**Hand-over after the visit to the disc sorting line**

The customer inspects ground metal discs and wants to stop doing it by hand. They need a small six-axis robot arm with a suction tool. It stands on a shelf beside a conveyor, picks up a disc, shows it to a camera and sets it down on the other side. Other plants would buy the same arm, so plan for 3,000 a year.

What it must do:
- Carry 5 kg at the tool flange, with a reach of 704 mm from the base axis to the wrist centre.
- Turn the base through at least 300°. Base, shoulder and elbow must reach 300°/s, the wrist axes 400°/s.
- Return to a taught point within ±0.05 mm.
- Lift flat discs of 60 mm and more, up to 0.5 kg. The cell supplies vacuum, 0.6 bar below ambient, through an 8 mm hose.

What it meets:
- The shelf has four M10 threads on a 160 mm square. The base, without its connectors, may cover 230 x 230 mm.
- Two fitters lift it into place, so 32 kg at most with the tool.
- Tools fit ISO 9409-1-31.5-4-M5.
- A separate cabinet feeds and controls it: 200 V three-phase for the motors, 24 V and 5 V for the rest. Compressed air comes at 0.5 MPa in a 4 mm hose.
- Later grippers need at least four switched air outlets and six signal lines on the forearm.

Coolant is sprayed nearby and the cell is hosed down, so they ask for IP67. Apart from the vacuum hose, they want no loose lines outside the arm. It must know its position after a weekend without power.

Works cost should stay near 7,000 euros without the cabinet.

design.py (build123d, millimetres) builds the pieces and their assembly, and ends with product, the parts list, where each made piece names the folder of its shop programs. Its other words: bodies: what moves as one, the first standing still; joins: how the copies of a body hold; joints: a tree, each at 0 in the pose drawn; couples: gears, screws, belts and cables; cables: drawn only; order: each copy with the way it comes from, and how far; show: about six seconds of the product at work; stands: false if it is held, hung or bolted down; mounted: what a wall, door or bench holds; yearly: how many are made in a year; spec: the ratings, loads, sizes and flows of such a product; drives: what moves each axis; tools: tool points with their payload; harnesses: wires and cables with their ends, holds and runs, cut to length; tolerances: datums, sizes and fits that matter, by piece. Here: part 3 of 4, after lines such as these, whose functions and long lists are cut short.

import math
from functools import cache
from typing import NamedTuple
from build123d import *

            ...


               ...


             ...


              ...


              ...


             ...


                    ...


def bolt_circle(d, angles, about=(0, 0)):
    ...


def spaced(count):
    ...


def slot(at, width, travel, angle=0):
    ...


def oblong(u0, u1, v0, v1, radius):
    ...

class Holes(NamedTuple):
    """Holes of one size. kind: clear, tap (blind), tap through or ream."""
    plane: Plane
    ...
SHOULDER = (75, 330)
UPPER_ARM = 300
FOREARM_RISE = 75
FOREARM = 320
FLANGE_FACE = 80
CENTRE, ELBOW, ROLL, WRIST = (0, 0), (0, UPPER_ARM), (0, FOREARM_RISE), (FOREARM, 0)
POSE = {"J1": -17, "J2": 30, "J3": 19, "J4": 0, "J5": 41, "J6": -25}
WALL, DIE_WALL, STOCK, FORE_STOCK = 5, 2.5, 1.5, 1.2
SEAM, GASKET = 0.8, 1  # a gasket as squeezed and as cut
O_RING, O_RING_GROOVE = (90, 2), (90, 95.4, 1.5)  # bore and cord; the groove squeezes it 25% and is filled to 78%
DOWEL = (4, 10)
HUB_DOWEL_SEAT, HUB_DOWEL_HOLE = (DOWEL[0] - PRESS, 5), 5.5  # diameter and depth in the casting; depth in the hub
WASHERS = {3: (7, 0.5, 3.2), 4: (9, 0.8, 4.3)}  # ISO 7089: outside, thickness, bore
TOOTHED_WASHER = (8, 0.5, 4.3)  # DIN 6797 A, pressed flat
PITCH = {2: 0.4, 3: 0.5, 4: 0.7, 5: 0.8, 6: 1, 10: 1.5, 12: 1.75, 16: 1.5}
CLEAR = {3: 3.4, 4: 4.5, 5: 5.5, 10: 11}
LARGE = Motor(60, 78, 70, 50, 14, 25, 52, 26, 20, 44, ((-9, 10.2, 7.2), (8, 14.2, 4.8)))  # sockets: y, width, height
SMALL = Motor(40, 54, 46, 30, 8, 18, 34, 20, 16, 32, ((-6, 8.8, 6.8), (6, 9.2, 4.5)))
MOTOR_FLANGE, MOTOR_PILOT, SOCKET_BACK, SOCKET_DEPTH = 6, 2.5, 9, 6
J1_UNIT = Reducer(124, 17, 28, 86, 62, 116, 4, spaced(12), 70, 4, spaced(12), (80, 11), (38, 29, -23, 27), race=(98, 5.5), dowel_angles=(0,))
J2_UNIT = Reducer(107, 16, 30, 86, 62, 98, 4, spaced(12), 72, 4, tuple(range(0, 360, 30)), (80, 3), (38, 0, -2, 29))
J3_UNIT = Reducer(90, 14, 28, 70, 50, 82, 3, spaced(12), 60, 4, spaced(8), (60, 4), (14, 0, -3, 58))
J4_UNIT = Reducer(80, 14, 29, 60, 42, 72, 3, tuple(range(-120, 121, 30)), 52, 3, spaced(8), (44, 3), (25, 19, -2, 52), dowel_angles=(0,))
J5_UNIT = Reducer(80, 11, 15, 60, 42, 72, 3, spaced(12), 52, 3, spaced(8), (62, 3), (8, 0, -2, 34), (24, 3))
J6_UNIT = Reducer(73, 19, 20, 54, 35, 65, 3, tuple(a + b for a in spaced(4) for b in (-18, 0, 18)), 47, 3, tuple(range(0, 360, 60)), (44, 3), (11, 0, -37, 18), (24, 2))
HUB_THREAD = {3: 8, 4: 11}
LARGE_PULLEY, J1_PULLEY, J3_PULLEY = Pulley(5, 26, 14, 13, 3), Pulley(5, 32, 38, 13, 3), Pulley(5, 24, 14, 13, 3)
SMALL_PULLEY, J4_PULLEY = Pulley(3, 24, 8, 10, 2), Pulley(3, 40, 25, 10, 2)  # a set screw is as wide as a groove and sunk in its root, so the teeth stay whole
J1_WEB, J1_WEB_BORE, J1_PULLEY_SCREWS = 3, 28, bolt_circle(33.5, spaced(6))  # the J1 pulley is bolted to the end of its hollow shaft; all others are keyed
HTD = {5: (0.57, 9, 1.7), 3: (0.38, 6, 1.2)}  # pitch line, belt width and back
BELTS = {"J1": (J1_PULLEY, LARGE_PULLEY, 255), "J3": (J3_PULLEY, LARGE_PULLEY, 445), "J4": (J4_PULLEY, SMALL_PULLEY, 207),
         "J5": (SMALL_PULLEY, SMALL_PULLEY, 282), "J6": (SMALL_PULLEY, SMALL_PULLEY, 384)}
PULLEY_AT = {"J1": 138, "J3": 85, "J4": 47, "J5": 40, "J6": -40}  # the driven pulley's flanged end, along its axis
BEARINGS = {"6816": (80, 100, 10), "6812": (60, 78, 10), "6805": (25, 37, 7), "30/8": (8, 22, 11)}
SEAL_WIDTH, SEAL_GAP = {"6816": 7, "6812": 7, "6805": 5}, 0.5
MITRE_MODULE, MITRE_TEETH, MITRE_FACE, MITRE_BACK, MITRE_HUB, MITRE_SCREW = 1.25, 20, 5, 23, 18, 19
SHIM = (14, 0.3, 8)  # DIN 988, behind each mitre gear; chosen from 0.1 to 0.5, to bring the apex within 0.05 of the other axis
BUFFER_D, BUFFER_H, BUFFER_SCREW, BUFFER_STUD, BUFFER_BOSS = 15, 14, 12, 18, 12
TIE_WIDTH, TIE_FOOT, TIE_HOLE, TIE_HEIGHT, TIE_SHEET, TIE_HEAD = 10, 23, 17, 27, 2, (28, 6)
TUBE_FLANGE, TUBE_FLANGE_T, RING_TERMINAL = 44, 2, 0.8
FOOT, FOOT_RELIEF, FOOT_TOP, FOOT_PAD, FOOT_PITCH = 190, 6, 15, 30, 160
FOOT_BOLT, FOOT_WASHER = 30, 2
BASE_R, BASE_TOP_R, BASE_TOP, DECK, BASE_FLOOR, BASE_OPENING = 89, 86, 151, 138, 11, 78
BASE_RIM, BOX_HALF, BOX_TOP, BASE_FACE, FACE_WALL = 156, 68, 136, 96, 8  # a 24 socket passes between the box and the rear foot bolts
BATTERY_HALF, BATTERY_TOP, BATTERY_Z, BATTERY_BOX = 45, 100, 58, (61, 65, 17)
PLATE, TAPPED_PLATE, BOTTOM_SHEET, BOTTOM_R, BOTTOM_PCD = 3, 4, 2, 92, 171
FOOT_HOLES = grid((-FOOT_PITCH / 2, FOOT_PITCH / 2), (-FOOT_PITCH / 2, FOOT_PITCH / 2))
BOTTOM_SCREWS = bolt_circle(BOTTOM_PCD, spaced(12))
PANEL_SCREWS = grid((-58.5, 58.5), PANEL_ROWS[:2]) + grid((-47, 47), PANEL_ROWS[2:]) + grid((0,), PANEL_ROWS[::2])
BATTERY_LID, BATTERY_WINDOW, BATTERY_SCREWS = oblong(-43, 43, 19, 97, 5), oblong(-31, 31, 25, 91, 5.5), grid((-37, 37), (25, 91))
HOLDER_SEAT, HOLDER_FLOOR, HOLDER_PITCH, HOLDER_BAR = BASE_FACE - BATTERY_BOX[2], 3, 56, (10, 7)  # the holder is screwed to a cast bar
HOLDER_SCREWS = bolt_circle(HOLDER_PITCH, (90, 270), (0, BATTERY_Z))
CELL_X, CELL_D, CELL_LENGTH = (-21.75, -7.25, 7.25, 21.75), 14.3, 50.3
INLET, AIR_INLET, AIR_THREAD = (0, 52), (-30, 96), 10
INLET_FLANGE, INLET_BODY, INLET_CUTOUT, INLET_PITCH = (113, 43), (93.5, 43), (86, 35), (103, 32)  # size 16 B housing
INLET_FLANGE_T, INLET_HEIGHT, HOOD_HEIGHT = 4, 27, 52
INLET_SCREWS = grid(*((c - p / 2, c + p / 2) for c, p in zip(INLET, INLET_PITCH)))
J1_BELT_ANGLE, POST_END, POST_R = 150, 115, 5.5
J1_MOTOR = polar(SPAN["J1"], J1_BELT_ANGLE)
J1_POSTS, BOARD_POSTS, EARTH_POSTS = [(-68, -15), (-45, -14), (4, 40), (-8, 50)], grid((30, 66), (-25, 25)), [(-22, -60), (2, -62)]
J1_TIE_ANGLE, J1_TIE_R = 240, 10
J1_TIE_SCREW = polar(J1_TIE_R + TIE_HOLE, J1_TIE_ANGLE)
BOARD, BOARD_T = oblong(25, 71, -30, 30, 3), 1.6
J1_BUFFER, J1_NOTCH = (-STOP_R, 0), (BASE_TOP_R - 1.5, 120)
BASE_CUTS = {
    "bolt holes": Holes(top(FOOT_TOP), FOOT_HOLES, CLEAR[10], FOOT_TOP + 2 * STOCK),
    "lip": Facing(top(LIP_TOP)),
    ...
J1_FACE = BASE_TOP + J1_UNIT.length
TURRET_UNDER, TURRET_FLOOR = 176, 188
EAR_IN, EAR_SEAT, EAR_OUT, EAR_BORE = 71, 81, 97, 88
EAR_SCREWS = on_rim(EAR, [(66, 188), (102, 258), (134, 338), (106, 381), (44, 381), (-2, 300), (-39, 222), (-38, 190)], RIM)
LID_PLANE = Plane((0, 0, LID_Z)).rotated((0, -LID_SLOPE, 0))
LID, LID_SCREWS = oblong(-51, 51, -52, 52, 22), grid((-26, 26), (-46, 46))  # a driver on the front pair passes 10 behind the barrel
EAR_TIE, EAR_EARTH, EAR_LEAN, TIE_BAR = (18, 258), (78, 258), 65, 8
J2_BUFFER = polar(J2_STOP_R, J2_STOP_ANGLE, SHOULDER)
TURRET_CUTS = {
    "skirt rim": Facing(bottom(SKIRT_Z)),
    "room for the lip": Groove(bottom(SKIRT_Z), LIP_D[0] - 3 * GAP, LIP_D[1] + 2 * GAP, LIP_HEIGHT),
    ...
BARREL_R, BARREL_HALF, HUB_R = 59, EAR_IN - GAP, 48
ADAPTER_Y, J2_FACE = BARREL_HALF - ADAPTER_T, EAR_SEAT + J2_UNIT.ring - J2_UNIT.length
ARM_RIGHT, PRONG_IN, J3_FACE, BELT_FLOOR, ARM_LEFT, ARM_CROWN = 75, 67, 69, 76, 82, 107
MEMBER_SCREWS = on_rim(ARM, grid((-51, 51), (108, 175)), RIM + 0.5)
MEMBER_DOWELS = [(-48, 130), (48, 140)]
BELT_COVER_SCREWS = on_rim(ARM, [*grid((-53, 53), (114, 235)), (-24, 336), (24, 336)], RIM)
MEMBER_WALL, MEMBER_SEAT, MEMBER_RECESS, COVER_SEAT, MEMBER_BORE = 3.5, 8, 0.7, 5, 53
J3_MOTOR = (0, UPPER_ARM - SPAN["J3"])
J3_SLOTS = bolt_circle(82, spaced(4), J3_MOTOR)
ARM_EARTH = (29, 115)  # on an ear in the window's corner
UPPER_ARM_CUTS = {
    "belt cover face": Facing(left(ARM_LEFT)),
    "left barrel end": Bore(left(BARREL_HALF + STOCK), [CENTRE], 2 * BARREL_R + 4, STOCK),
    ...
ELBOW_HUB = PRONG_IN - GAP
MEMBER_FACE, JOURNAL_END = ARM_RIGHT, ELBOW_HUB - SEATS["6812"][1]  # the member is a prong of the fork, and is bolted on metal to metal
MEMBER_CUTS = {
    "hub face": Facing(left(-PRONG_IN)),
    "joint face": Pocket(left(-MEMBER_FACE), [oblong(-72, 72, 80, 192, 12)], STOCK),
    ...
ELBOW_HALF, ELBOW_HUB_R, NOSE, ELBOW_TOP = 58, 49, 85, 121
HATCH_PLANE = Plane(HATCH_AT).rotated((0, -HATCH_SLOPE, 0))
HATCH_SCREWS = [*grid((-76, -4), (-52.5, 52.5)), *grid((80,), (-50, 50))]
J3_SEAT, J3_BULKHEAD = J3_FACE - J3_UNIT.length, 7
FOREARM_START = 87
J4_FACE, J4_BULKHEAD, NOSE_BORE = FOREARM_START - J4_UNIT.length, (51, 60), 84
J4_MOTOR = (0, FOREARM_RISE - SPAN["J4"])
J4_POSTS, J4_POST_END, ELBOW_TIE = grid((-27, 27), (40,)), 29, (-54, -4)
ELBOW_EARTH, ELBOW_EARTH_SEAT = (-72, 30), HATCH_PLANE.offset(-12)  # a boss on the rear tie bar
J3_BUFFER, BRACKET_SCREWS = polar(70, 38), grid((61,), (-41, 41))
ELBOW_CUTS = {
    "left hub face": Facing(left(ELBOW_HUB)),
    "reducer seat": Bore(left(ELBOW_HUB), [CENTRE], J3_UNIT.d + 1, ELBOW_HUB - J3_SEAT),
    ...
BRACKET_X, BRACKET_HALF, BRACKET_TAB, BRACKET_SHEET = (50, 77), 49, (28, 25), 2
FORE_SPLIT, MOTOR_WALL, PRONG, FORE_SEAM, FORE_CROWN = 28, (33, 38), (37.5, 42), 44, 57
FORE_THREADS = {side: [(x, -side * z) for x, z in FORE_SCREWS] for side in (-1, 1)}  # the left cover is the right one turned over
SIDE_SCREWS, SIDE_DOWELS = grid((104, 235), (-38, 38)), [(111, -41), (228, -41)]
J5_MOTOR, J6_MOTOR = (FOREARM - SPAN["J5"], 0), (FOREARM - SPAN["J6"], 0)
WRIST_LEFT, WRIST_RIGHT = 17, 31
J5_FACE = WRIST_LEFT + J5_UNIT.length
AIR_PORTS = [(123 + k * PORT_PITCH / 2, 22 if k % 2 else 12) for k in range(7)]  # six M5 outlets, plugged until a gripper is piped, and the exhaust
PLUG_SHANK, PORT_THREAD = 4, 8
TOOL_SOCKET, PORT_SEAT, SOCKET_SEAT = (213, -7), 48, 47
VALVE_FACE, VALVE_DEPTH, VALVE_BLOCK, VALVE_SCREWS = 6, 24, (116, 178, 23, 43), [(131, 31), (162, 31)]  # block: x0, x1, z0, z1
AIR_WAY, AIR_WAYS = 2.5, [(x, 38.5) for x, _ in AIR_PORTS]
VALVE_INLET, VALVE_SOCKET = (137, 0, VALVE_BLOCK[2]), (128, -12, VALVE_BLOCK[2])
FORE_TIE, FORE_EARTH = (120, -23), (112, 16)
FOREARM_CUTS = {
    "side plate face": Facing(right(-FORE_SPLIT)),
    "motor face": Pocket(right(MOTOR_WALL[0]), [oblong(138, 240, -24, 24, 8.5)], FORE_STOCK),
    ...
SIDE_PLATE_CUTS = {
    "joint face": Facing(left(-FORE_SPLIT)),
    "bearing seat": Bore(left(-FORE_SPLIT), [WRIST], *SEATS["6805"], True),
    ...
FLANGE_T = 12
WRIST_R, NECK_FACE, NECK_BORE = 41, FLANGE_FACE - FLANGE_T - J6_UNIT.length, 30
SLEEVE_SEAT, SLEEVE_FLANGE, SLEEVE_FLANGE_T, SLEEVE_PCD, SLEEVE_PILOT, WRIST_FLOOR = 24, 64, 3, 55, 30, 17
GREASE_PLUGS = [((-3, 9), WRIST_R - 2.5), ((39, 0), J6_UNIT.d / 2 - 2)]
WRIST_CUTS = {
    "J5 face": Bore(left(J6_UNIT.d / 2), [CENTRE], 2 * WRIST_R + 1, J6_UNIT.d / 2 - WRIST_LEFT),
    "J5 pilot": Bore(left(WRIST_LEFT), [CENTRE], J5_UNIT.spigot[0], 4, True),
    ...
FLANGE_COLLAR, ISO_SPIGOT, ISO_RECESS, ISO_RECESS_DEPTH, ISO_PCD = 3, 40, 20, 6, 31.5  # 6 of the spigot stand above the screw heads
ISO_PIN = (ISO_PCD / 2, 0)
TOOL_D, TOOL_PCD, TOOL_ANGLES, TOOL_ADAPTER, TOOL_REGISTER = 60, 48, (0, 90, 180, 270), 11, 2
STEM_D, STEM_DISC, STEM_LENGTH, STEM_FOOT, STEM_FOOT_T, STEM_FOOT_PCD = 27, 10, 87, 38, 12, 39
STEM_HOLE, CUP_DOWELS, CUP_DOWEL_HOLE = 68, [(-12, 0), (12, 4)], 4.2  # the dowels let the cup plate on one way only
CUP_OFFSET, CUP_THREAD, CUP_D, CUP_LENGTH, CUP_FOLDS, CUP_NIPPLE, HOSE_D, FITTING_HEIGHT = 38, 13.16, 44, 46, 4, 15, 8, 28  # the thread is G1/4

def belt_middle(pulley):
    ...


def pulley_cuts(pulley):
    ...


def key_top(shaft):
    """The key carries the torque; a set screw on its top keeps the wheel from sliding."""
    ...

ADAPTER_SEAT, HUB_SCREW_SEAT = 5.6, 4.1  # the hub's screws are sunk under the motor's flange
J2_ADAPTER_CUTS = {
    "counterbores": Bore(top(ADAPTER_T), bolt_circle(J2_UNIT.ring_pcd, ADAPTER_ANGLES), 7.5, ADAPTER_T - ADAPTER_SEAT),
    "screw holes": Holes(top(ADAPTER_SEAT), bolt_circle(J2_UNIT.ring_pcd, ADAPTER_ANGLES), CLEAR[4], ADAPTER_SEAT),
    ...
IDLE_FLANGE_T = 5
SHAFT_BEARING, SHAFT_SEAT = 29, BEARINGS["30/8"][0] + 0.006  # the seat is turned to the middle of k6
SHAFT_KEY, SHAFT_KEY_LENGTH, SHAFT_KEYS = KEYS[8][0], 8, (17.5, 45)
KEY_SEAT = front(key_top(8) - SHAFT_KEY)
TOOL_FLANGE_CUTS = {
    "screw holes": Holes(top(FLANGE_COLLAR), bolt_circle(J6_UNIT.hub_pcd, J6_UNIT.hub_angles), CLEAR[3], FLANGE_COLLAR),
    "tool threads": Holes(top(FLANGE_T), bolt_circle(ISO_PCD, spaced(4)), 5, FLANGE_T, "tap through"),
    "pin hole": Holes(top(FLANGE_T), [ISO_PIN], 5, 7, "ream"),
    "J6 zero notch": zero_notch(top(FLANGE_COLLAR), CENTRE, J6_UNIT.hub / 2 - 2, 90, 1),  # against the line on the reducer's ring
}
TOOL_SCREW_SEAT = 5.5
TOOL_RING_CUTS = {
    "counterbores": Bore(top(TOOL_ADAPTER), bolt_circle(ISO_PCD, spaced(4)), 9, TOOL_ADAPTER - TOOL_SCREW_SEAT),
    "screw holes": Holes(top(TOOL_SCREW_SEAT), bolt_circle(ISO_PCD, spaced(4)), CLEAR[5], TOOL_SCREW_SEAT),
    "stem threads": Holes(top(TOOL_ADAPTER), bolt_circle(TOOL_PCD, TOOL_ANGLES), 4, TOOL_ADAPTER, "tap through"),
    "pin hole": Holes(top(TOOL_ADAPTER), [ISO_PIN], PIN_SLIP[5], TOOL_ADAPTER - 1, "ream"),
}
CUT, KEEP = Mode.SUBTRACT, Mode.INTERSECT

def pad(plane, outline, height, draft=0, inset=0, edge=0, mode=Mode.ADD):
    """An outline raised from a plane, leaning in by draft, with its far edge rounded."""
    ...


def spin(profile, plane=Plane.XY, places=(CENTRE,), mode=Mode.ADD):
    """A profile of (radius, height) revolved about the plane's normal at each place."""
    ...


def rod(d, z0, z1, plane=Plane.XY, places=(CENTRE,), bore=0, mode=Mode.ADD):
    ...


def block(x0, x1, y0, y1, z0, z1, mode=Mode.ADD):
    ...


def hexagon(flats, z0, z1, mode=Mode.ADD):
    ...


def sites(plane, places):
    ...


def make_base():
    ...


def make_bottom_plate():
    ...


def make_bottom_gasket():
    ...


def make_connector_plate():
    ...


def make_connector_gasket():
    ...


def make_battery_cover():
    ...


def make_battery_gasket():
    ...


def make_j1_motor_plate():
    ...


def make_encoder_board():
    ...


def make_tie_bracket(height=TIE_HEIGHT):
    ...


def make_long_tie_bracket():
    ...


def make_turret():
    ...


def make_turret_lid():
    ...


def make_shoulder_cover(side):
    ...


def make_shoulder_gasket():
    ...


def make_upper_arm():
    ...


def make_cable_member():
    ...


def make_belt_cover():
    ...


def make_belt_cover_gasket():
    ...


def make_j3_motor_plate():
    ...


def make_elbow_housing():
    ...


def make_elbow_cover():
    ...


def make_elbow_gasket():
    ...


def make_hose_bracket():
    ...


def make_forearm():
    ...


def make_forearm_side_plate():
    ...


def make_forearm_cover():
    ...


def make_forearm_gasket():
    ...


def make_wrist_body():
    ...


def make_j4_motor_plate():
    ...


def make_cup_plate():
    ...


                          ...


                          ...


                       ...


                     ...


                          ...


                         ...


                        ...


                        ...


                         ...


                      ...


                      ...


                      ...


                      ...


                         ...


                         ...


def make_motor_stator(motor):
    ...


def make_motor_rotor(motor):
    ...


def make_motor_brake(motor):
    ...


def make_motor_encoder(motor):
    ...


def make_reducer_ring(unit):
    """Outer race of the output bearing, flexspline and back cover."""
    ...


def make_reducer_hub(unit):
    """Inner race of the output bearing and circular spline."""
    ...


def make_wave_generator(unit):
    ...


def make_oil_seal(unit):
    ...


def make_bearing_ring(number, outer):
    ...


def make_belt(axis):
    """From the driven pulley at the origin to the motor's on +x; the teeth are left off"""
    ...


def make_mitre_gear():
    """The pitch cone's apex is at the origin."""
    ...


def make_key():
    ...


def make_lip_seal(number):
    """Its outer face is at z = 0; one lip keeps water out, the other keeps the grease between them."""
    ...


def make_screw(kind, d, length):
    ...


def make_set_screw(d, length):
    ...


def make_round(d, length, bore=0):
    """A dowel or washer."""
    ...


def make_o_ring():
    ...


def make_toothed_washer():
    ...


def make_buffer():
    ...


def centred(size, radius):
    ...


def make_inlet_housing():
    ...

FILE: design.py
def make_inlet_lever():
    half, x = INLET_BODY[1] / 2, INLET_BODY[0] / 2 + 8
    with BuildPart() as part:
        for side in (-1, 1):
            pad(flank(side, half), [(x / 2, 14, 6), (x, INLET_HEIGHT + 11, 4)], 1.5)
        rod(5, -half, half, left(0), [(x, INLET_HEIGHT + 11)])
        pad(left(4 - half), slot((x, INLET_HEIGHT + 13), 8, 8, 90), 2 * half - 8, edge=1.5)
    return part.part


def make_inlet_hood():
    with BuildPart() as part:
        pad(top(INLET_HEIGHT), centred(INLET_BODY, 9), HOOD_HEIGHT, 4, edge=5)
        hexagon(24, INLET_HEIGHT + HOOD_HEIGHT, INLET_HEIGHT + HOOD_HEIGHT + 10)
    return part.part


def make_push_fitting(hose, flats, height, thread, shank):
    with BuildPart() as part:
        hexagon(flats, 0, 0.45 * height)
        rod(flats - 1.5, 0, height - 3)
        rod(flats - 5, 0, height)
        rod(flats - 1.5, height - 1.5, height)  # release ring
        rod(thread, -shank, 0)
        rod(hose * 0.65, -shank, height, mode=CUT)
    return part.part


def make_cup_nipple():
    with BuildPart() as part:
        hexagon(19, 0, CUP_NIPPLE - 4)
        rod(16, 0, CUP_NIPPLE)
        rod(10, 0, CUP_NIPPLE + 5)
        rod(CUP_THREAD, 0, 9, mode=CUT)
        rod(5, 0, CUP_NIPPLE + 5, mode=CUT)
    return part.part


def make_suction_cup():
    neck, pitch = 7, (CUP_LENGTH - 13) / CUP_FOLDS
    folds = [(CUP_D / 2 - 7 * (k % 2), 13 + k * pitch / 2) for k in range(2 * CUP_FOLDS + 1)]
    with BuildPart() as part:
        spin([(4.85, 0), (10, 0), (10, neck - 2), *[(r, z + s) for r, z in folds[:-1] for s in (-0.8, 0.8)], folds[-1], *[(r - 3, z) for r, z in folds[::-1]], (9, neck), (4.85, neck)])
    return part.part


def make_tool_socket():
    with BuildPart() as part:
        rod(28, 0, 1.5)
        hexagon(23, 1.5, 5)
        spin([(0, 5), (10.5, 5), (10.5, 15, 1), (0, 15)])  # sealing cap
        rod(16, -7, 0)
    return part.part


def make_air_plug():
    with BuildPart() as part:
        spin([(0, -PLUG_SHANK), (2.5, -PLUG_SHANK), (2.5, 0), (4, 0), (4, 3.5, 0.5), (0, 3.5)])
        block(-5, 5, -0.6, 0.6, 2, 3.5, CUT)
    return part.part


def make_check_valve():
    """It lets the exhaust out and no water in, and is drawn shut: its flap is the web between the two bores."""
    with BuildPart() as part:
        hexagon(7, 0, 4.5)
        rod(6.5, 0, 8)
        rod(5, -PLUG_SHANK, 0)
        rod(AIR_WAY, -PLUG_SHANK, 4, mode=CUT)
        rod(4, 5, 8, mode=CUT)
    return part.part


def make_valve_block():
    (x, y, z), (first, level), (last, _) = VALVE_SOCKET, AIR_WAYS[0], AIR_WAYS[-1]
    with BuildPart() as part:
        pad(right(VALVE_FACE), oblong(*VALVE_BLOCK, 5), VALVE_DEPTH)
        rod(AIR_WAY, 0, 6, right(VALVE_FACE), AIR_WAYS, mode=CUT)
        rod(CLEAR[3], 0, VALVE_DEPTH, right(VALVE_FACE), VALVE_SCREWS, mode=CUT)
        block(x - 6, x + 6, y - 2.5, y + 2.5, z, z + 5, CUT)
        rod(AIR_WAY, z, level, places=[VALVE_INLET[:2]], mode=CUT)
        block(first - 2, last + 2, -2, 2, level - 1.5, level + 1.5, CUT)  # gallery; the spools are left out
    return part.part


def make_battery_holder():
    holes, depth = bolt_circle(HOLDER_PITCH, (90, 270)), BATTERY_BOX[2]
    with BuildPart() as part:
        pad(top(0), centred(BATTERY_BOX, 5), depth)
        for x in CELL_X:
            pad(right(CELL_LENGTH / 2), slot((x, CELL_D / 2 - 5), CELL_D, 10, 90), CELL_LENGTH, mode=CUT)
        block(CELL_X[0], CELL_X[-1], -CELL_LENGTH / 2, CELL_LENGTH / 2, 0, 10, CUT)
        rod(6.5, 0, depth - HOLDER_FLOOR, places=holes, mode=CUT)
        rod(CLEAR[3], 0, depth, places=holes, mode=CUT)
    return part.part


def make_cell():
    with BuildPart() as part:
        rod(CELL_D, 0, CELL_LENGTH - 1.2)
        rod(5.1, 0, CELL_LENGTH)
    return part.part


# ---------------------------------------------------------------- where the links stand
ON_BASE = Pos(0, 0, FOOT_BOLT - FOOT_TOP - FOOT_WASHER) * Rot(0, 0, -90)  # z = 0 is at the tips of the foot bolts, inside the shelf
ON_TURRET = ON_BASE * Rot(0, 0, POSE["J1"])
ON_ARM = ON_TURRET * Pos(SHOULDER[0], 0, SHOULDER[1]) * Rot(0, POSE["J2"], 0)
ON_ELBOW = ON_ARM * Pos(0, 0, UPPER_ARM) * Rot(0, POSE["J3"], 0)
ON_FORE = ON_ELBOW * Pos(0, 0, FOREARM_RISE) * Rot(POSE["J4"], 0, 0)
ON_WRIST = ON_FORE * Pos(FOREARM, 0, 0) * Rot(0, POSE["J5"], 0)
ON_FLANGE = ON_WRIST * Rot(POSE["J6"], 0, 0)
LINKS = {"base": ON_BASE, "turret": ON_TURRET, "upper arm": ON_ARM, "elbow": ON_ELBOW, "forearm": ON_FORE, "wrist": ON_WRIST, "flange": ON_FLANGE}


def at(link, plane, place=CENTRE, turn=0):
    return link * sites(plane, [place])[0] * Rot(0, 0, turn)


def each(link, plane, places):
    return [link * site for site in sites(plane, places)]


def spot(frame, *point):
    return [round(c, 3) for c in (frame * Pos(*point)).position]


def way(frame, *direction):
    return [round(c, 6) for c in (frame * Pos(*direction)).position - frame.position]


UNITS = {"J1": J1_UNIT, "J2": J2_UNIT, "J3": J3_UNIT, "J4": J4_UNIT, "J5": J5_UNIT, "J6": J6_UNIT}
UNIT_AT = {"J1": at(ON_BASE, top(BASE_TOP)), "J2": at(ON_TURRET, right(EAR_SEAT + J2_UNIT.ring), SHOULDER), "J3": at(ON_ELBOW, left(J3_SEAT)),
           "J4": at(ON_FORE, rear(FOREARM_START)), "J5": at(ON_WRIST, left(WRIST_LEFT)), "J6": at(ON_WRIST, front(NECK_FACE))}
HUB_AT = {axis: UNIT_AT[axis] * Rot(0, 0, sense * POSE[axis]) for axis, sense in zip(UNITS, (1, -1, -1, 1, -1, 1))}
WAVE_AT = {**UNIT_AT, "J2": HUB_AT["J2"], "J6": UNIT_AT["J6"] * Rot(0, 0, 180 / MITRE_TEETH)}
MOTOR_AT = {"J1": at(ON_BASE, top(POST_END - TAPPED_PLATE), J1_MOTOR), "J2": at(ON_ARM, left(ADAPTER_Y)), "J3": at(ON_ARM, left(BELT_FLOOR), J3_MOTOR, 135),
            "J4": at(ON_ELBOW, front(J4_POST_END - PLATE), J4_MOTOR, 90), "J5": at(ON_FORE, left(MOTOR_WALL[0]), J5_MOTOR, 90), "J6": at(ON_FORE, right(-MOTOR_WALL[0]), J6_MOTOR, -90)}
LARGE_MOTORS, SMALL_MOTORS = list(MOTOR_AT.values())[:3], list(MOTOR_AT.values())[3:]
DRIVEN_AT = {"J1": at(ON_BASE, bottom(PULLEY_AT["J1"])), "J3": at(ON_ELBOW, left(PULLEY_AT["J3"])), "J4": at(ON_FORE, rear(PULLEY_AT["J4"])),
             "J5": at(ON_WRIST, left(PULLEY_AT["J5"])), "J6": at(ON_WRIST, right(PULLEY_AT["J6"]))}
# Each motor's pulley is turned over, so that the two flanges keep the belt between them.
DRIVER_AT = {axis: MOTOR_AT[axis] * Pos(0, 0, z) * Rot(over, 0, 0) for axis, z, over in (("J1", 11, 0), ("J3", 25, 180), ("J4", 8, 0), ("J5", 20, 180), ("J6", 20, 180))}
BELT_AT = {"J1": DRIVEN_AT["J1"] * Rot(0, 0, -J1_BELT_ANGLE), "J3": at(ON_ARM, left(PULLEY_AT["J3"]), ELBOW, 90), "J4": at(ON_ELBOW, rear(PULLEY_AT["J4"]), ROLL, 90),
           "J5": at(ON_FORE, left(PULLEY_AT["J5"]), WRIST, 180), "J6": at(ON_FORE, right(PULLEY_AT["J6"]), WRIST, 180)}
LARGE_PULLEYS = [DRIVER_AT["J1"], DRIVER_AT["J3"]]
SMALL_PULLEYS = [DRIVER_AT["J4"], DRIVER_AT["J5"], DRIVER_AT["J6"], DRIVEN_AT["J5"], DRIVEN_AT["J6"]]
MITRE_GEARS = [at(ON_WRIST, right(0)), at(ON_WRIST, front(0), turn=180 / MITRE_TEETH)]
TIES = [place * Pos(-TIE_HOLE, 0, 0) for place in (
    at(ON_BASE, bottom(POST_END - TAPPED_PLATE), J1_TIE_SCREW, -J1_TIE_ANGLE), at(ON_TURRET, right(-EAR_SEAT), EAR_TIE, EAR_LEAN + 90),
    at(ON_FORE, right(MOTOR_WALL[0] - FORE_STOCK), FORE_TIE, -90))]
SEAL_AT = {"6816": at(ON_ARM, left(-BARREL_HALF)), "6812": at(ON_ELBOW, left(-ELBOW_HUB)), "6805": at(ON_FORE, right(-FORE_SPLIT), WRIST)}
SHOULDER_BEARING, ELBOW_BEARING, WRIST_BEARING = (place * Pos(0, 0, SEAL_WIDTH[number] + SEAL_GAP) for number, place in SEAL_AT.items())
SQUEEZE = (GASKET - SEAM) / 2
PANEL_X, BATTERY_Y = -BASE_FACE - SEAM - TAPPED_PLATE, BASE_FACE + SEAM + PLATE
INLET_AT, HOLDER_AT, HATCH_ON = at(ON_BASE, rear(PANEL_X), INLET), at(ON_BASE, right(BASE_FACE), (0, BATTERY_Z)), at(ON_ELBOW, HATCH_PLANE)
FLANGE_AT, TOOL_AT = at(ON_FLANGE, front(FLANGE_FACE - FLANGE_T)), at(ON_FLANGE, front(FLANGE_FACE - TOOL_REGISTER))
STEM_AT = TOOL_AT * Pos(0, 0, TOOL_ADAPTER)
CUP_AT = STEM_AT * Pos(0, CUP_OFFSET, STEM_LENGTH)
CUP_WASHER = 2
J1_GRIP, J4_GRIP, EARTH_SEAT = TURRET_FLOOR - J1_FACE, J4_FACE - J4_BULKHEAD[0], POST_END - TOOTHED_WASHER[1]


def ring_screws(axis, back=False):
    unit = UNITS[axis]
    return each(UNIT_AT[axis], bottom(0) if back else top(unit.ring), bolt_circle(unit.ring_pcd, unit.ring_angles))


def hub_screws(axis, wall):
    unit = UNITS[axis]
    return each(HUB_AT[axis], top(unit.length + wall), bolt_circle(unit.hub_pcd, unit.hub_angles))


def hub_dowels(axis):
    unit = UNITS[axis]
    return each(HUB_AT[axis], top(unit.length + HUB_DOWEL_SEAT[1] - DOWEL[1]), bolt_circle(unit.hub_pcd, unit.dowel_angles))


def motor_screws(axis, wall=0):
    """A large motor is screwed on through its flange, a small one through the wall into its flange."""
    return each(MOTOR_AT[axis], top(wall) if wall else bottom(-MOTOR_FLANGE), bolt_circle((SMALL if wall else LARGE).pcd, spaced(4)))


def set_screw_at(place, bore, z, length):
    return place * Pos(key_top(bore) + length, 0, z) * Rot(0, 90, 0)


# Screws, set screws, studs and fittings go in with removable thread locker, which also seals the threads that are tapped through.
# Metal joint faces that lead inside (reducers, idle hub, cable member, forearm side plate, bevel sleeve, tool flange) get a film of flange sealant.
# Black cap screws are class 12.9; on reducers and the cable member they are tightened to 1.8 (M3), 4.5 (M4) and 8 N m (M5).
# The hub screws of J1 and J4 bear on washers of 300 HV, which press their spot faces with 118 and 102 MPa; a pilot centres each hub and one dowel clocks it.
# What the screws hold: (kind, thread, length), the body that they ride on, their places.
SCREWS = {
    "foot": (("hex", 10, FOOT_BOLT), "base", each(ON_BASE, top(FOOT_TOP + FOOT_WASHER), FOOT_HOLES)),
    "bottom plate": (("button", 4, 8), "base", each(ON_BASE, bottom(FOOT_RELIEF - SEAM - BOTTOM_SHEET), BOTTOM_SCREWS)),
    "connector plate": (("cap", 4, 12), "base", each(ON_BASE, rear(PANEL_X), PANEL_SCREWS)),
    "inlet": (("cap", 4, 8), "base", each(ON_BASE, rear(PANEL_X - INLET_FLANGE_T), INLET_SCREWS)),
    "battery holder": (("cap", 3, 10), "base", each(ON_BASE, left(HOLDER_SEAT + HOLDER_FLOOR), HOLDER_SCREWS)),
    "battery cover": (("cap", 4, 10), "base", each(ON_BASE, left(BATTERY_Y), BATTERY_SCREWS)),
    "board": (("cap", 3, 8), "base", each(ON_BASE, bottom(POST_END - BOARD_T), BOARD_POSTS)),
    "base earth": (("cap", 4, 8), "base", each(ON_BASE, bottom(EARTH_SEAT - RING_TERMINAL), EARTH_POSTS)),
    "turret earth": (("cap", 4, 6), "turret", each(ON_TURRET, right(-EAR_SEAT - RING_TERMINAL), [EAR_EARTH])),
    "upper arm earth": (("cap", 4, 8), "upper arm", each(ON_ARM, right(-ARM_RIGHT - RING_TERMINAL), [ARM_EARTH])),
    "elbow earth": (("cap", 4, 8), "elbow", each(ON_ELBOW, ELBOW_EARTH_SEAT.offset(RING_TERMINAL), [ELBOW_EARTH])),
    "forearm earth": (("cap", 4, 6), "forearm", each(ON_FORE, right(MOTOR_WALL[0] - RING_TERMINAL), [FORE_EARTH])),
    "J1 pulley": (("cap", 3, 10), "J1 input", each(DRIVEN_AT["J1"], top(J1_PULLEY.length), J1_PULLEY_SCREWS)),
    "J1 motor": (("cap", 4, 10), "base", motor_screws("J1")),
    "J1 plate": (("cap", 4, 12), "base", each(ON_BASE, bottom(POST_END - TAPPED_PLATE), J1_POSTS)),
    "J1 ring": (("cap", 4, 25), "base", ring_screws("J1")),
    "J1 hub": (("cap", 4, 16), "turret", hub_screws("J1", J1_GRIP + WASHERS[4][1])),
    "lid": (("cap", 4, 10), "turret", each(ON_TURRET, LID_PLANE.offset(PLATE), LID_SCREWS)),
    "J2 ring": (("cap", 4, 25), "turret", ring_screws("J2", True)),
    "idle hub": (("cap", 4, 12), "turret", each(ON_TURRET, right(-EAR_SEAT - IDLE_FLANGE_T), TURRET_CUTS["idle hub threads"].places)),
    "right shoulder cover": (("cap", 4, 12), "turret", each(ON_TURRET, flank(-1, EAR_OUT + SEAM + COVER_SEAT), EAR_SCREWS)),
    "left shoulder cover": (("cap", 4, 12), "turret", each(ON_TURRET, flank(1, EAR_OUT + SEAM + COVER_SEAT), EAR_SCREWS)),
    "J2 adapter": (("cap", 4, 12), "upper arm", each(ON_ARM, left(ADAPTER_Y + ADAPTER_SEAT), J2_ADAPTER_CUTS["screw holes"].places)),
    "J2 hub": (("cap", 4, 12), "upper arm", hub_screws("J2", J2_FACE - ADAPTER_Y - HUB_SCREW_SEAT)),
    "J2 motor": (("cap", 4, 12), "upper arm", motor_screws("J2")),
    "J2 wave generator": (("cap", 4, 12), "J2 input", [MOTOR_AT["J2"] * Pos(0, 0, LARGE.shaft_length + 4)]),
    "J3 motor": (("cap", 4, 10), "upper arm", motor_screws("J3")),
    "J3 plate": (("cap", 4, 10), "upper arm", each(ON_ARM, left(BELT_FLOOR + TAPPED_PLATE), J3_SLOTS)),
    "J3 hub": (("cap", 4, 16), "upper arm", hub_screws("J3", BELT_FLOOR - J3_FACE)),
    "belt cover": (("cap", 4, 12), "upper arm", each(ON_ARM, left(ARM_LEFT + SEAM + COVER_SEAT), BELT_COVER_SCREWS)),
    "cable member": (("cap", 5, 16), "upper arm", each(ON_ARM, right(-MEMBER_FACE - MEMBER_SEAT), MEMBER_SCREWS)),
    "J3 ring": (("cap", 3, 20), "elbow", ring_screws("J3")),
    "J4 hub": (("cap", 3, 12), "elbow", hub_screws("J4", J4_GRIP + WASHERS[3][1])),
    "J4 motor": (("cap", 4, 8), "elbow", motor_screws("J4", PLATE)),
    "J4 plate": (("cap", 4, 10), "elbow", each(ON_ELBOW, rear(J4_POST_END - PLATE), J4_POSTS)),
    "elbow cover": (("cap", 4, 12), "elbow", each(HATCH_ON, top(SEAM + COVER_SEAT), HATCH_SCREWS)),
    "hose bracket": (("bright", 4, 10), "elbow", each(ON_ELBOW, top(ELBOW_TOP + BRACKET_SHEET + WASHERS[4][1]), BRACKET_SCREWS)),
    "J4 ring": (("cap", 3, 20), "forearm", ring_screws("J4")),
    "valves": (("cap", 3, 30), "forearm", each(ON_FORE, right(VALVE_FACE - VALVE_DEPTH), VALVE_SCREWS)),
    "J5 motor": (("cap", 4, 10), "forearm", motor_screws("J5", MOTOR_WALL[1] - MOTOR_WALL[0])),
    "J6 motor": (("cap", 4, 10), "forearm", motor_screws("J6", MOTOR_WALL[1] - MOTOR_WALL[0])),
    "J5 hub": (("cap", 3, 12), "forearm", hub_screws("J5", MOTOR_WALL[1] - J5_FACE)),
    "side plate": (("cap", 4, 25), "forearm", each(ON_FORE, right(-PRONG[1]), SIDE_SCREWS)),
    "right forearm cover": (("cap", 4, 12), "forearm", each(ON_FORE, flank(-1, FORE_SEAM + SEAM + COVER_SEAT), FORE_THREADS[-1])),
    "left forearm cover": (("cap", 4, 12), "forearm", each(ON_FORE, flank(1, FORE_SEAM + SEAM + COVER_SEAT), FORE_THREADS[1])),
    "J5 ring": (("cap", 3, 16), "wrist", ring_screws("J5")),
    "bevel sleeve": (("cap", 3, 10), "wrist", each(ON_WRIST, right(-SLEEVE_SEAT - SLEEVE_FLANGE_T), WRIST_CUTS["sleeve threads"].places)),
    "J6 ring": (("cap", 3, 25), "wrist", ring_screws("J6")),
    "grease plugs": (("cap", 4, 6), "wrist", [at(ON_WRIST, top(z), place) for place, z in GREASE_PLUGS]),
    "J6 hub": (("cap", 3, 10), "flange", hub_screws("J6", FLANGE_COLLAR)),
    "tool adapter": (("cap", 5, 10), "flange", each(TOOL_AT, top(TOOL_SCREW_SEAT), bolt_circle(ISO_PCD, spaced(4)))),
    "tool stem": (("cap", 4, 16), "flange", each(STEM_AT, top(STEM_DISC), bolt_circle(TOOL_PCD, TOOL_ANGLES))),
    "cup plate": (("cap", 4, 16), "flange", each(STEM_AT, bottom(STEM_LENGTH - STEM_FOOT_T), bolt_circle(STEM_FOOT_PCD, spaced(4)))),
    **{f"{body} tie": (("cap", 4, length), body, [tie * Pos(TIE_HOLE, 0, TIE_SHEET)]) for body, length, tie in zip(("base", "turret", "forearm"), (6, 6, 8), TIES)},
}


def screws(*size):
    return [place * make_screw(*size) for kind, _, places in SCREWS.values() if kind == size for place in places]


if __name__ == "__main__":
    large_pulley, small_pulley, tie_bracket, mitre_gear = make_large_pulley(), make_small_pulley(), make_tie_bracket(), make_mitre_gear()
    shoulder_gasket, forearm_cover, forearm_gasket = make_shoulder_gasket(), make_forearm_cover(), make_forearm_gasket()
    buffer, air_plug, cell, o_ring = make_buffer(), make_air_plug(), make_cell(), make_o_ring()
    assembly = Compound(children=[
        ON_BASE * make_base(),  # Base-1
        at(ON_BASE, bottom(FOOT_RELIEF + SQUEEZE)) * make_bottom_gasket(),  # Bottom gasket-1
        at(ON_BASE, bottom(FOOT_RELIEF - SEAM)) * make_bottom_plate(),  # Bottom plate-1
        at(ON_BASE, front(-BASE_FACE - SEAM - SQUEEZE)) * make_connector_gasket(),  # Connector gasket-1
        at(ON_BASE, front(PANEL_X)) * make_connector_plate(),  # Connector plate-1
        INLET_AT * make_inlet_housing(),  # Inlet housing-1
        *[INLET_AT * Rot(0, 0, turn) * make_inlet_lever() for turn in (0, 180)],  # Inlet lever
        INLET_AT * make_inlet_hood(),  # Inlet hood-1
        at(ON_BASE, rear(PANEL_X), AIR_INLET) * make_push_fitting(4, 14, 18, AIR_THREAD, 14),  # Air inlet-1
        at(ON_BASE, right(BASE_FACE + SEAM + SQUEEZE)) * make_battery_gasket(),  # Battery gasket-1
        at(ON_BASE, right(BATTERY_Y)) * make_battery_cover(),  # Battery cover-1
        HOLDER_AT * make_battery_holder(),  # Battery holder-1
        *[at(HOLDER_AT, flank((-1) ** k, -CELL_LENGTH / 2), (x, CELL_D / 2)) * cell for k, x in enumerate(CELL_X)],  # Cell
        at(ON_BASE, bottom(POST_END)) * make_encoder_board(),  # Encoder board-1
        at(ON_BASE, top(POST_END - TAPPED_PLATE)) * make_j1_motor_plate(),  # J1 motor plate-1
        ON_TURRET * make_turret(),  # Turret-1
        at(ON_TURRET, bottom(J1_FACE + TUBE_FLANGE_T)) * make_j1_cable_tube(),  # J1 cable tube-1
        *[at(link, face.offset(-O_RING_GROOVE[2] / 2)) * o_ring for link, face in ((ON_BASE, top(BASE_TOP)), (ON_TURRET, LID_PLANE))],  # O-ring
        at(ON_TURRET, LID_PLANE) * make_turret_lid(),  # Turret lid-1
        at(ON_TURRET, right(-EAR_SEAT), SHOULDER) * make_idle_hub(),  # Idle hub-1
        *[at(ON_TURRET, right(y)) * shoulder_gasket for y in (SQUEEZE - EAR_OUT, EAR_OUT + SEAM + SQUEEZE)],  # Shoulder gasket
        ON_TURRET * make_shoulder_cover(-1),  # Right shoulder cover-1
        ON_TURRET * make_shoulder_cover(1),  # Left shoulder cover-1
        ON_ARM * make_upper_arm(),  # Upper arm-1
        MOTOR_AT["J2"] * make_j2_adapter(),  # J2 adapter-1
        at(ON_ARM, right(BELT_FLOOR + TAPPED_PLATE)) * make_j3_motor_plate(),  # J3 motor plate-1
        at(ON_ARM, right(ARM_LEFT + SEAM + SQUEEZE)) * make_belt_cover_gasket(),  # Belt cover gasket-1
        ON_ARM * make_belt_cover(),  # Belt cover-1
        ON_ARM * make_cable_member(),  # Cable member-1
        at(ON_ARM, left(-PRONG_IN), ELBOW) * make_elbow_journal(),  # Elbow journal-1
        ON_ELBOW * make_elbow_housing(),  # Elbow housing-1
        at(ON_ELBOW, front(J4_POST_END - PLATE)) * make_j4_motor_plate(),  # J4 motor plate-1
        HATCH_ON * Pos(0, 0, -SQUEEZE) * make_elbow_gasket(),  # Elbow gasket-1
        HATCH_ON * Pos(0, 0, SEAM) * make_elbow_cover(),  # Elbow cover-1
        ON_ELBOW * Pos(BRACKET_X[0], 0, ELBOW_TOP) * make_hose_bracket(),  # Hose bracket-1
        ON_FORE * make_forearm(),  # Forearm-1
        ON_FORE * make_forearm_side_plate(),  # Forearm side plate-1
        UNIT_AT["J4"] * Pos(0, 0, -J4_UNIT.spigot[1] - TUBE_FLANGE_T) * make_j4_cable_tube(),  # J4 cable tube-1
        *[at(ON_FORE, flank(side, FORE_SEAM - SQUEEZE)) * forearm_gasket for side in (-1, 1)],  # Forearm gasket
        *[at(ON_FORE, flank(side, FORE_SEAM + SEAM)) * forearm_cover for side in (-1, 1)],  # Forearm cover
        ON_FORE * make_valve_block(),  # Valve block-1
        at(ON_FORE, top(SOCKET_SEAT), TOOL_SOCKET) * make_tool_socket(),  # Tool socket-1
        *[place * air_plug for place in each(ON_FORE, top(PORT_SEAT), AIR_PORTS[:-1])],  # Air plug
        at(ON_FORE, top(PORT_SEAT), AIR_PORTS[-1]) * make_check_valve(),  # Check valve-1
        ON_WRIST * make_wrist_body(),  # Wrist body-1
        at(ON_WRIST, right(-SLEEVE_SEAT)) * make_bevel_sleeve(),  # Bevel sleeve-1
        MITRE_GEARS[0] * make_bevel_shaft(),  # Bevel shaft-1
        *[at(MITRE_GEARS[0], KEY_SEAT, (0, z)) * make_key() for z in SHAFT_KEYS],  # Key
        at(MITRE_GEARS[1], KEY_SEAT, (0, SHAFT_KEYS[0])) * make_key(),  # Key-3
        *[at(place, top(MITRE_BACK)) * make_round(*SHIM) for place in MITRE_GEARS],  # Shim
        *[place * mitre_gear for place in MITRE_GEARS],  # Mitre gear
        FLANGE_AT * make_tool_flange(),  # Tool flange-1
        TOOL_AT * make_tool_adapter(),  # Tool adapter-1
        STEM_AT * make_tool_stem(),  # Tool stem-1
        STEM_AT * Pos(0, 0, STEM_LENGTH) * make_cup_plate(),  # Cup plate-1
        at(CUP_AT, bottom(0)) * make_round(21, CUP_WASHER, 13.3),  # Fitting washer-1
        at(CUP_AT, bottom(-CUP_WASHER)) * make_push_fitting(HOSE_D, 17, FITTING_HEIGHT, CUP_THREAD, 14),  # Hose fitting-1
        CUP_AT * Pos(0, 0, TAPPED_PLATE) * make_cup_nipple(),  # Cup nipple-1
        CUP_AT * Pos(0, 0, TAPPED_PLATE + CUP_NIPPLE) * make_suction_cup(),  # Suction cup-1
        *[place * make_motor_stator(LARGE) for place in LARGE_MOTORS],  # Large motor stator
        *[place * make_motor_rotor(LARGE) for place in LARGE_MOTORS],  # Large motor rotor
        *[place * make_motor_brake(LARGE) for place in LARGE_MOTORS],  # Large motor brake
        *[place * make_motor_encoder(LARGE) for place in LARGE_MOTORS],  # Large motor encoder
        *[place * make_motor_stator(SMALL) for place in SMALL_MOTORS],  # Small motor stator
        *[place * make_motor_rotor(SMALL) for place in SMALL_MOTORS],  # Small motor rotor
        *[place * make_motor_brake(SMALL) for place in SMALL_MOTORS],  # Small motor brake
        *[place * make_motor_encoder(SMALL) for place in SMALL_MOTORS],  # Small motor encoder
        UNIT_AT["J1"] * make_reducer_ring(J1_UNIT),  # J1 flexspline-1
        HUB_AT["J1"] * make_reducer_hub(J1_UNIT),  # J1 circular spline-1
        WAVE_AT["J1"] * make_wave_generator(J1_UNIT),  # J1 wave generator-1
        UNIT_AT["J1"] * make_oil_seal(J1_UNIT),  # J1 oil seal-1
        UNIT_AT["J2"] * make_reducer_ring(J2_UNIT),  # J2 flexspline-1
        HUB_AT["J2"] * make_reducer_hub(J2_UNIT),  # J2 circular spline-1
        WAVE_AT["J2"] * make_wave_generator(J2_UNIT),  # J2 wave generator-1
        UNIT_AT["J2"] * make_oil_seal(J2_UNIT),  # J2 oil seal-1
        UNIT_AT["J3"] * make_reducer_ring(J3_UNIT),  # J3 flexspline-1
        HUB_AT["J3"] * make_reducer_hub(J3_UNIT),  # J3 circular spline-1
        WAVE_AT["J3"] * make_wave_generator(J3_UNIT),  # J3 wave generator-1
        UNIT_AT["J3"] * make_oil_seal(J3_UNIT),  # J3 oil seal-1
        UNIT_AT["J4"] * make_reducer_ring(J4_UNIT),  # J4 flexspline-1
        HUB_AT["J4"] * make_reducer_hub(J4_UNIT),  # J4 circular spline-1
        WAVE_AT["J4"] * make_wave_generator(J4_UNIT),  # J4 wave generator-1
        UNIT_AT["J4"] * make_oil_seal(J4_UNIT),  # J4 oil seal-1
        UNIT_AT["J5"] * make_reducer_ring(J5_UNIT),  # J5 flexspline-1
        HUB_AT["J5"] * make_reducer_hub(J5_UNIT),  # J5 circular spline-1
        WAVE_AT["J5"] * make_wave_generator(J5_UNIT),  # J5 wave generator-1
        UNIT_AT["J5"] * make_oil_seal(J5_UNIT),  # J5 oil seal-1
        UNIT_AT["J6"] * make_reducer_ring(J6_UNIT),  # J6 flexspline-1

        HUB_AT["J6"] * make_reducer_hub(J6_UNIT),  # J6 circular spline-1
        WAVE_AT["J6"] * make_wave_generator(J6_UNIT),  # J6 wave generator-1
        UNIT_AT["J6"] * make_oil_seal(J6_UNIT),  # J6 oil seal-1
        DRIVEN_AT["J1"] * make_j1_pulley(),  # J1 pulley-1
        DRIVEN_AT["J3"] * make_j3_pulley(),  # J3 pulley-1
        DRIVEN_AT["J4"] * make_j4_pulley(),  # J4 pulley-1
        *[place * large_pulley for place in LARGE_PULLEYS],  # Large pulley
        *[place * small_pulley for place in SMALL_PULLEYS],  # Small pulley
        BELT_AT["J1"] * make_belt("J1"),  # J1 belt-1
        BELT_AT["J3"] * make_belt("J3"),  # J3 belt-1
        BELT_AT["J4"] * make_belt("J4"),  # J4 belt-1
        BELT_AT["J5"] * make_belt("J5"),  # J5 belt-1
        BELT_AT["J6"] * make_belt("J6"),  # J6 belt-1
        SHOULDER_BEARING * make_bearing_ring("6816", False),  # Shoulder bearing inner-1
        SHOULDER_BEARING * make_bearing_ring("6816", True),  # Shoulder bearing outer-1
        ELBOW_BEARING * make_bearing_ring("6812", False),  # Elbow bearing inner-1
        ELBOW_BEARING * make_bearing_ring("6812", True),  # Elbow bearing outer-1
        WRIST_BEARING * make_bearing_ring("6805", False),  # Wrist bearing inner-1
        WRIST_BEARING * make_bearing_ring("6805", True),  # Wrist bearing outer-1
        SEAL_AT["6816"] * make_lip_seal("6816"),  # Shoulder lip seal-1
        SEAL_AT["6812"] * make_lip_seal("6812"),  # Elbow lip seal-1
        SEAL_AT["6805"] * make_lip_seal("6805"),  # Wrist lip seal-1
        MITRE_GEARS[0] * Pos(0, 0, SHAFT_BEARING) * make_bearing_ring("30/8", False),  # Shaft bearing inner-1
        MITRE_GEARS[0] * Pos(0, 0, SHAFT_BEARING) * make_bearing_ring("30/8", True),  # Shaft bearing outer-1
        TIES[0] * make_long_tie_bracket(),  # Long tie bracket-1
        *[place * tie_bracket for place in TIES[1:]],  # Tie bracket
        at(ON_BASE, top(BASE_RIM), J1_BUFFER) * buffer,  # Buffer-1
        at(ON_TURRET, right(EAR_IN), J2_BUFFER) * buffer,  # Buffer-2
        at(ON_ELBOW, left(ELBOW_HUB), J3_BUFFER) * buffer,  # Buffer-3
        *[place * make_round(*DOWEL) for place in each(ON_ARM, right(5 - ARM_RIGHT), MEMBER_DOWELS) + each(ON_FORE, right(5 - FORE_SPLIT), SIDE_DOWELS)],  # Dowel
        *[place * make_round(*DOWEL) for place in each(STEM_AT, top(STEM_LENGTH - 6), CUP_DOWELS)],  # Dowel
        *[place * make_round(*DOWEL) for place in hub_dowels("J1") + hub_dowels("J4")],  # Dowel
        FLANGE_AT * Pos(*ISO_PIN, FLANGE_T - 7) * make_round(5, 20),  # Flange pin-1
        *[place * make_round(20, FOOT_WASHER, 10.5) for place in each(ON_BASE, top(FOOT_TOP), FOOT_HOLES)],  # Washer M10
        *[place * make_round(*WASHERS[4]) for place in each(ON_ELBOW, top(ELBOW_TOP + BRACKET_SHEET), BRACKET_SCREWS)],  # Washer M4
        *[place * make_round(*WASHERS[4]) for place in hub_screws("J1", J1_GRIP)],  # Hardened washer M4
        *[place * make_round(*WASHERS[3]) for place in hub_screws("J4", J4_GRIP)],  # Hardened washer M3
        *[place * make_toothed_washer() for place in each(ON_BASE, bottom(POST_END), EARTH_POSTS)],  # Toothed washer
        *[set_screw_at(place, LARGE.shaft, belt_middle(LARGE_PULLEY), 6) * make_set_screw(3, 6) for place in (*LARGE_PULLEYS, DRIVEN_AT["J3"])],  # Set screw M3x6
        *[set_screw_at(place, p.bore, belt_middle(p), 3) * make_set_screw(2, 3) for place, p in zip([*SMALL_PULLEYS, DRIVEN_AT["J4"]], 5 * [SMALL_PULLEY] + [J4_PULLEY])],  # Set screw M2
        *[set_screw_at(place, 8, MITRE_SCREW, 3) * make_set_screw(3, 3) for place in MITRE_GEARS],  # Set screw M3
        *screws("cap", 3, 8),  # Cap screw M3x8
        *screws("cap", 3, 10),  # Cap screw M3x10
        *screws("cap", 3, 12),  # Cap screw M3x12
        *screws("cap", 3, 16),  # Cap screw M3x16
        *screws("cap", 3, 20),  # Cap screw M3x20
        *screws("cap", 3, 25),  # Cap screw M3x25
        *screws("cap", 3, 30),  # Cap screw M3x30
        *screws("cap", 4, 6),  # Cap screw M4x6
        *screws("cap", 4, 8),  # Cap screw M4x8
        *screws("cap", 4, 10),  # Cap screw M4x10
        *screws("cap", 4, 12),  # Cap screw M4x12
        *screws("cap", 4, 16),  # Cap screw M4x16
        *screws("cap", 4, 25),  # Cap screw M4x25
        *screws("cap", 5, 10),  # Cap screw M5x10
        *screws("cap", 5, 16),  # Cap screw M5x16
        *screws("button", 4, 8),  # Button screw M4x8
        *screws("bright", 4, 10),  # Bright screw M4x10
        *screws("hex", 10, FOOT_BOLT),  # Hex screw M10x30
    ])


# ---------------------------------------------------------------- parts list
def copies(name, *numbers):
    return [f"{name}-{n}" for n in numbers]


def screw_name(kind, d, length):
    return f"{kind.capitalize()} screw M{d}x{length}"


def screws_of(job):
    """The copies of the screws that do this job."""
    size, _, places = SCREWS[job]
    before = sum(len(SCREWS[other][2]) for other in list(SCREWS)[:list(SCREWS).index(job)] if SCREWS[other][0] == size)
    return copies(screw_name(*size), *range(before + 1, before + len(places) + 1))


def thread(d, start, end, male=False, pitch=None):
    return {"male": male, "d": d, "pitch": pitch or PITCH[d], "from": list(start), "to": list(end)}


def tapped(*cuts):
    return [thread(c.d, spot(s, 0, 0, 0), spot(s, 0, 0, -c.depth)) for c in cuts if isinstance(c, Holes) and "tap" in c.kind for s in sites(c.plane, c.places)]


def sheet_threads(thickness, d, places):
    return {f"M{d}": Holes(top(thickness), places, d, thickness, "tap through")}


YELLOW, GREY = "#f7d417 paint", "#47484a paint"
CAST, DIE_CAST, BAR, STEEL = "aluminium A356", "aluminium A380", "aluminium 6061-T6", "mild steel S235"  # the foundry solution treats the A356 links and ages them to T6
SHEET_THREADS = {
    "Connector plate": sheet_threads(TAPPED_PLATE, 4, INLET_SCREWS) | sheet_threads(TAPPED_PLATE, AIR_THREAD, [AIR_INLET]),
    "J1 motor plate": sheet_threads(TAPPED_PLATE, 4, [*bolt_circle(LARGE.pcd, spaced(4), J1_MOTOR), J1_TIE_SCREW]),
    "J3 motor plate": sheet_threads(TAPPED_PLATE, 4, bolt_circle(LARGE.pcd, TOOL_ANGLES, J3_MOTOR)),
    "Cup plate": sheet_threads(TAPPED_PLATE, 4, bolt_circle(STEM_FOOT_PCD, spaced(4))) | {"dowels": Holes(top(TAPPED_PLATE), CUP_DOWELS, CUP_DOWEL_HOLE, TAPPED_PLATE + 1)},
}
MADE = [  # name, material, finish, machining
    ("Base", CAST, GREY, BASE_CUTS), ("Turret", CAST, YELLOW, TURRET_CUTS), ("Upper arm", CAST, YELLOW, UPPER_ARM_CUTS),
    ("Cable member", CAST, YELLOW, MEMBER_CUTS), ("Elbow housing", CAST, YELLOW, ELBOW_CUTS), ("Wrist body", CAST, YELLOW, WRIST_CUTS),
    ("Forearm", CAST, YELLOW, FOREARM_CUTS), ("Forearm side plate", CAST, YELLOW, SIDE_PLATE_CUTS),
    *[(f"{name} cover", DIE_CAST, YELLOW, {}) for name in ("Right shoulder", "Left shoulder", "Belt", "Elbow", "Forearm")],
    *[(f"{name} gasket", "rubber NBR", "black rubber", {}) for name in ("Bottom", "Connector", "Battery", "Shoulder", "Belt cover", "Elbow", "Forearm")],
    *[(name, STEEL, GREY, SHEET_THREADS.get(name, {})) for name in ("Bottom plate", "Connector plate", "Battery cover")],
    *[(name, STEEL, "zinc steel", SHEET_THREADS.get(name, {})) for name in ("J1 motor plate", "J3 motor plate", "J4 motor plate", "Cup plate")],
    ("Turret lid", STEEL, YELLOW, {}), ("Hose bracket", "aluminium 5052-H32", "aluminium", {}),
    *[(name, "steel DC01", "zinc steel", {}) for name in ("Tie bracket", "Long tie bracket")],
    *[(f"{name} pulley", BAR, "aluminium", pulley_cuts(p)) for name, p in (("J1", J1_PULLEY), ("J3", J3_PULLEY), ("J4", J4_PULLEY), ("Large", LARGE_PULLEY), ("Small", SMALL_PULLEY))],
    ("J1 cable tube", "acetal (POM)", "white plastic", {}), ("J4 cable tube", "acetal (POM)", "white plastic", {}),
    ("J2 adapter", "aluminium 7075-T6", "aluminium", J2_ADAPTER_CUTS), ("Idle hub", BAR, "aluminium", {}), ("Elbow journal", "steel C45", "nickel", {}),
    ("Bevel sleeve", "steel C45", "nickel", {}), ("Bevel shaft", "steel C45", "steel", {}), ("Tool flange", "steel C45", "blackened steel", TOOL_FLANGE_CUTS),
    ("Tool adapter", BAR, "aluminium", TOOL_RING_CUTS), ("Tool stem", BAR, "#141414 aluminium", {}), ("Encoder board", "FR4", "green plastic", {}),
]
PIECES = {name: {"folder": name.lower().replace(" ", "_"), "material": material, "finish": finish, "threads": tapped(*cuts.values())} for name, material, finish, cuts in MADE}


def buy(name, sold_as, material, finish, grams, threads=()):
    PIECES[name] = {"bought": sold_as, "material": material, "finish": finish, "grams": grams, "threads": list(threads)}


# Axis: reducer size, its ratio, grams of ring, hub and wave generator, N m rated and peak, degrees a second.
# The payload is rated at the flange face; the controller derates a load that lies further out. It holds J1 and J2 to 30 rad/s2 and to their peak torque,
# which leaves J2 25 rad/s2 with the loaded arm level. The J1 unit's rollers then bear 264 N m, and 315 with J1 at full speed, of the 410 that they allow.
# Where both axes run fast at once it slows them to keep within that; an emergency stop from both full speeds gives 710, a third of the static 2060.
# With the suction tool it keeps a level disc to 11 m/s2 and a tilted one to 2.9, so that a wet one stays on the cup.
DRIVES = {"J1": (25, 80, (970, 785, 330), 82, 178, 350), "J2": (25, 100, (700, 560, 300), 87, 204, 350), "J3": (20, 100, (420, 360, 170), 52, 107, 400),
          "J4": (17, 50, (330, 270, 150), 18, 44, 450), "J5": (17, 80, (240, 130, 70), 18, 40, 450), "J6": (14, 50, (280, 190, 85), 7, 23, 720)}
for size, motor, rating, grams in (("Large", LARGE, "400 W 1.27", (800, 280, 380, 70)), ("Small", SMALL, "100 W 0.32", (260, 75, 140, 35))):
    sold_as = f"AC servo motor {motor.square} frame 200 V {rating} N m 6500 rpm with 24 V brake and absolute encoder"
    flange = tapped(Holes(top(0), bolt_circle(motor.pcd, spaced(4)), 4, MOTOR_FLANGE, "tap")) if motor is SMALL else []
    shaft = [thread(4, (0, 0, motor.shaft_length), (0, 0, motor.shaft_length - 12))] if motor is LARGE else []
    buy(f"{size} motor stator", sold_as, "aluminium", "black paint", grams[0], flange)
    buy(f"{size} motor rotor", sold_as, "steel", "steel", grams[1], shaft)
    buy(f"{size} motor brake", sold_as, "steel", "dark grey paint", grams[2])
    buy(f"{size} motor encoder", sold_as, "PBT-GF30", "#c0281e plastic", grams[3])
for axis, (size, ratio, grams, *_, speed) in DRIVES.items():
    unit = UNITS[axis]
    sold_as = f"strain wave reducer size {size} ratio {ratio}{' hollow shaft' if unit.shaft[1] else ''} with crossed roller bearing"
    sold_as += f" of {unit.race[0]} mm pitch circle, C 30 kN, C0 42 kN" if unit.race else ""
    sold_as += f", greased for {math.ceil(speed * (ratio + 1) / 600) * 100} rpm input"
    buy(f"{axis} flexspline", sold_as, "steel", "blackened steel", grams[0])
    buy(f"{axis} circular spline", sold_as, "steel", "blackened steel", grams[1],
        tapped(Holes(top(unit.length), bolt_circle(unit.hub_pcd, unit.hub_angles), unit.hub_screw, HUB_THREAD[unit.hub_screw], "tap")))
    buy(f"{axis} wave generator", sold_as, "steel", "steel", grams[2],
        tapped(Holes(bottom(unit.shaft[2]), J1_PULLEY_SCREWS, 3, HUB_THREAD[3], "tap")) if unit is J1_UNIT else ())
    buy(f"{axis} oil seal", sold_as, "rubber NBR", "black rubber", 4)
for axis, (pulley, _, length) in BELTS.items():
    buy(f"{axis} belt", f"toothed belt HTD {length}-{pulley.pitch}M-{HTD[pulley.pitch][1]}", "rubber CR", "black rubber", length * pulley.pitch // 160)
for name, number, build, grams in (("Shoulder", "6816", "2RS", 150), ("Elbow", "6812", "2RS", 105), ("Wrist", "6805", "2RS", 21),
                                   ("Shaft", "30/8", "2RS C3 double-row angular contact", 21)):
    for ring, share in (("inner", 1), ("outer", 2)):
        buy(f"{name} bearing {ring}", f"sealed ball bearing {number}-{build} " + "x".join(map(str, BEARINGS[number])), "bearing steel 100Cr6", "steel", grams * share / 3)
    if number in SEAL_WIDTH:
        buy(f"{name} lip seal", "rotary shaft seal with two lips {}x{}x{} NBR".format(*BEARINGS[number][:2], SEAL_WIDTH[number]), "rubber NBR", "black rubber", round(grams / 4))
CONNECTOR = "heavy-duty connector size 16 B, 72 crimp contacts and leading earth contact, 250 V 10 A"
buy("Inlet housing", CONNECTOR, "aluminium", "#77797b paint", 190)
buy("Inlet lever", CONNECTOR, "steel", "zinc steel", 30)
buy("Inlet hood", CONNECTOR, "aluminium", "#77797b paint", 210)
buy("Mitre gear", "hardened mitre gear module 1.25, 20 teeth, bore 8 with keyway", "steel", "steel", 24, [thread(3, (MITRE_HUB / 2, 0, MITRE_SCREW), (key_top(8), 0, MITRE_SCREW))])
buy("Key", "parallel key DIN 6885 A 3x3x8", "steel C45", "steel", 0.5)
buy("Shim", "shim ring DIN 988 8x14x0.3", "steel", "steel", 0.25)
buy("Toothed washer", "toothed lock washer DIN 6797 A 4.3", "spring steel", "zinc steel", 0.1)
buy("Buffer", "stop buffer 15 x 14, urethane on a class 10.9 steel pin with M12 stud", "steel", "black rubber", 26, [thread(BUFFER_SCREW, (0, 0, 0), (0, 0, -BUFFER_STUD), True)])
buy("Air inlet", "push-in bulkhead union M10 for 4 mm hose", "brass", "nickel", 18, [thread(AIR_THREAD, (0, 0, 0), (0, 0, -14), True)])
buy("Air plug", "slotted blanking plug M5 with sealing ring", "brass", "nickel", 2, [thread(5, (0, 0, 0), (0, 0, -PLUG_SHANK), True)])
buy("Check valve", "check valve M5 with sealing ring, free flow out of the thread", "brass", "nickel", 3, [thread(5, (0, 0, 0), (0, 0, -PLUG_SHANK), True)])
buy("Valve block", "manifold of three 5/2 double solenoid valves 24 V 0.4 W with face seals", "aluminium", "aluminium", 110)
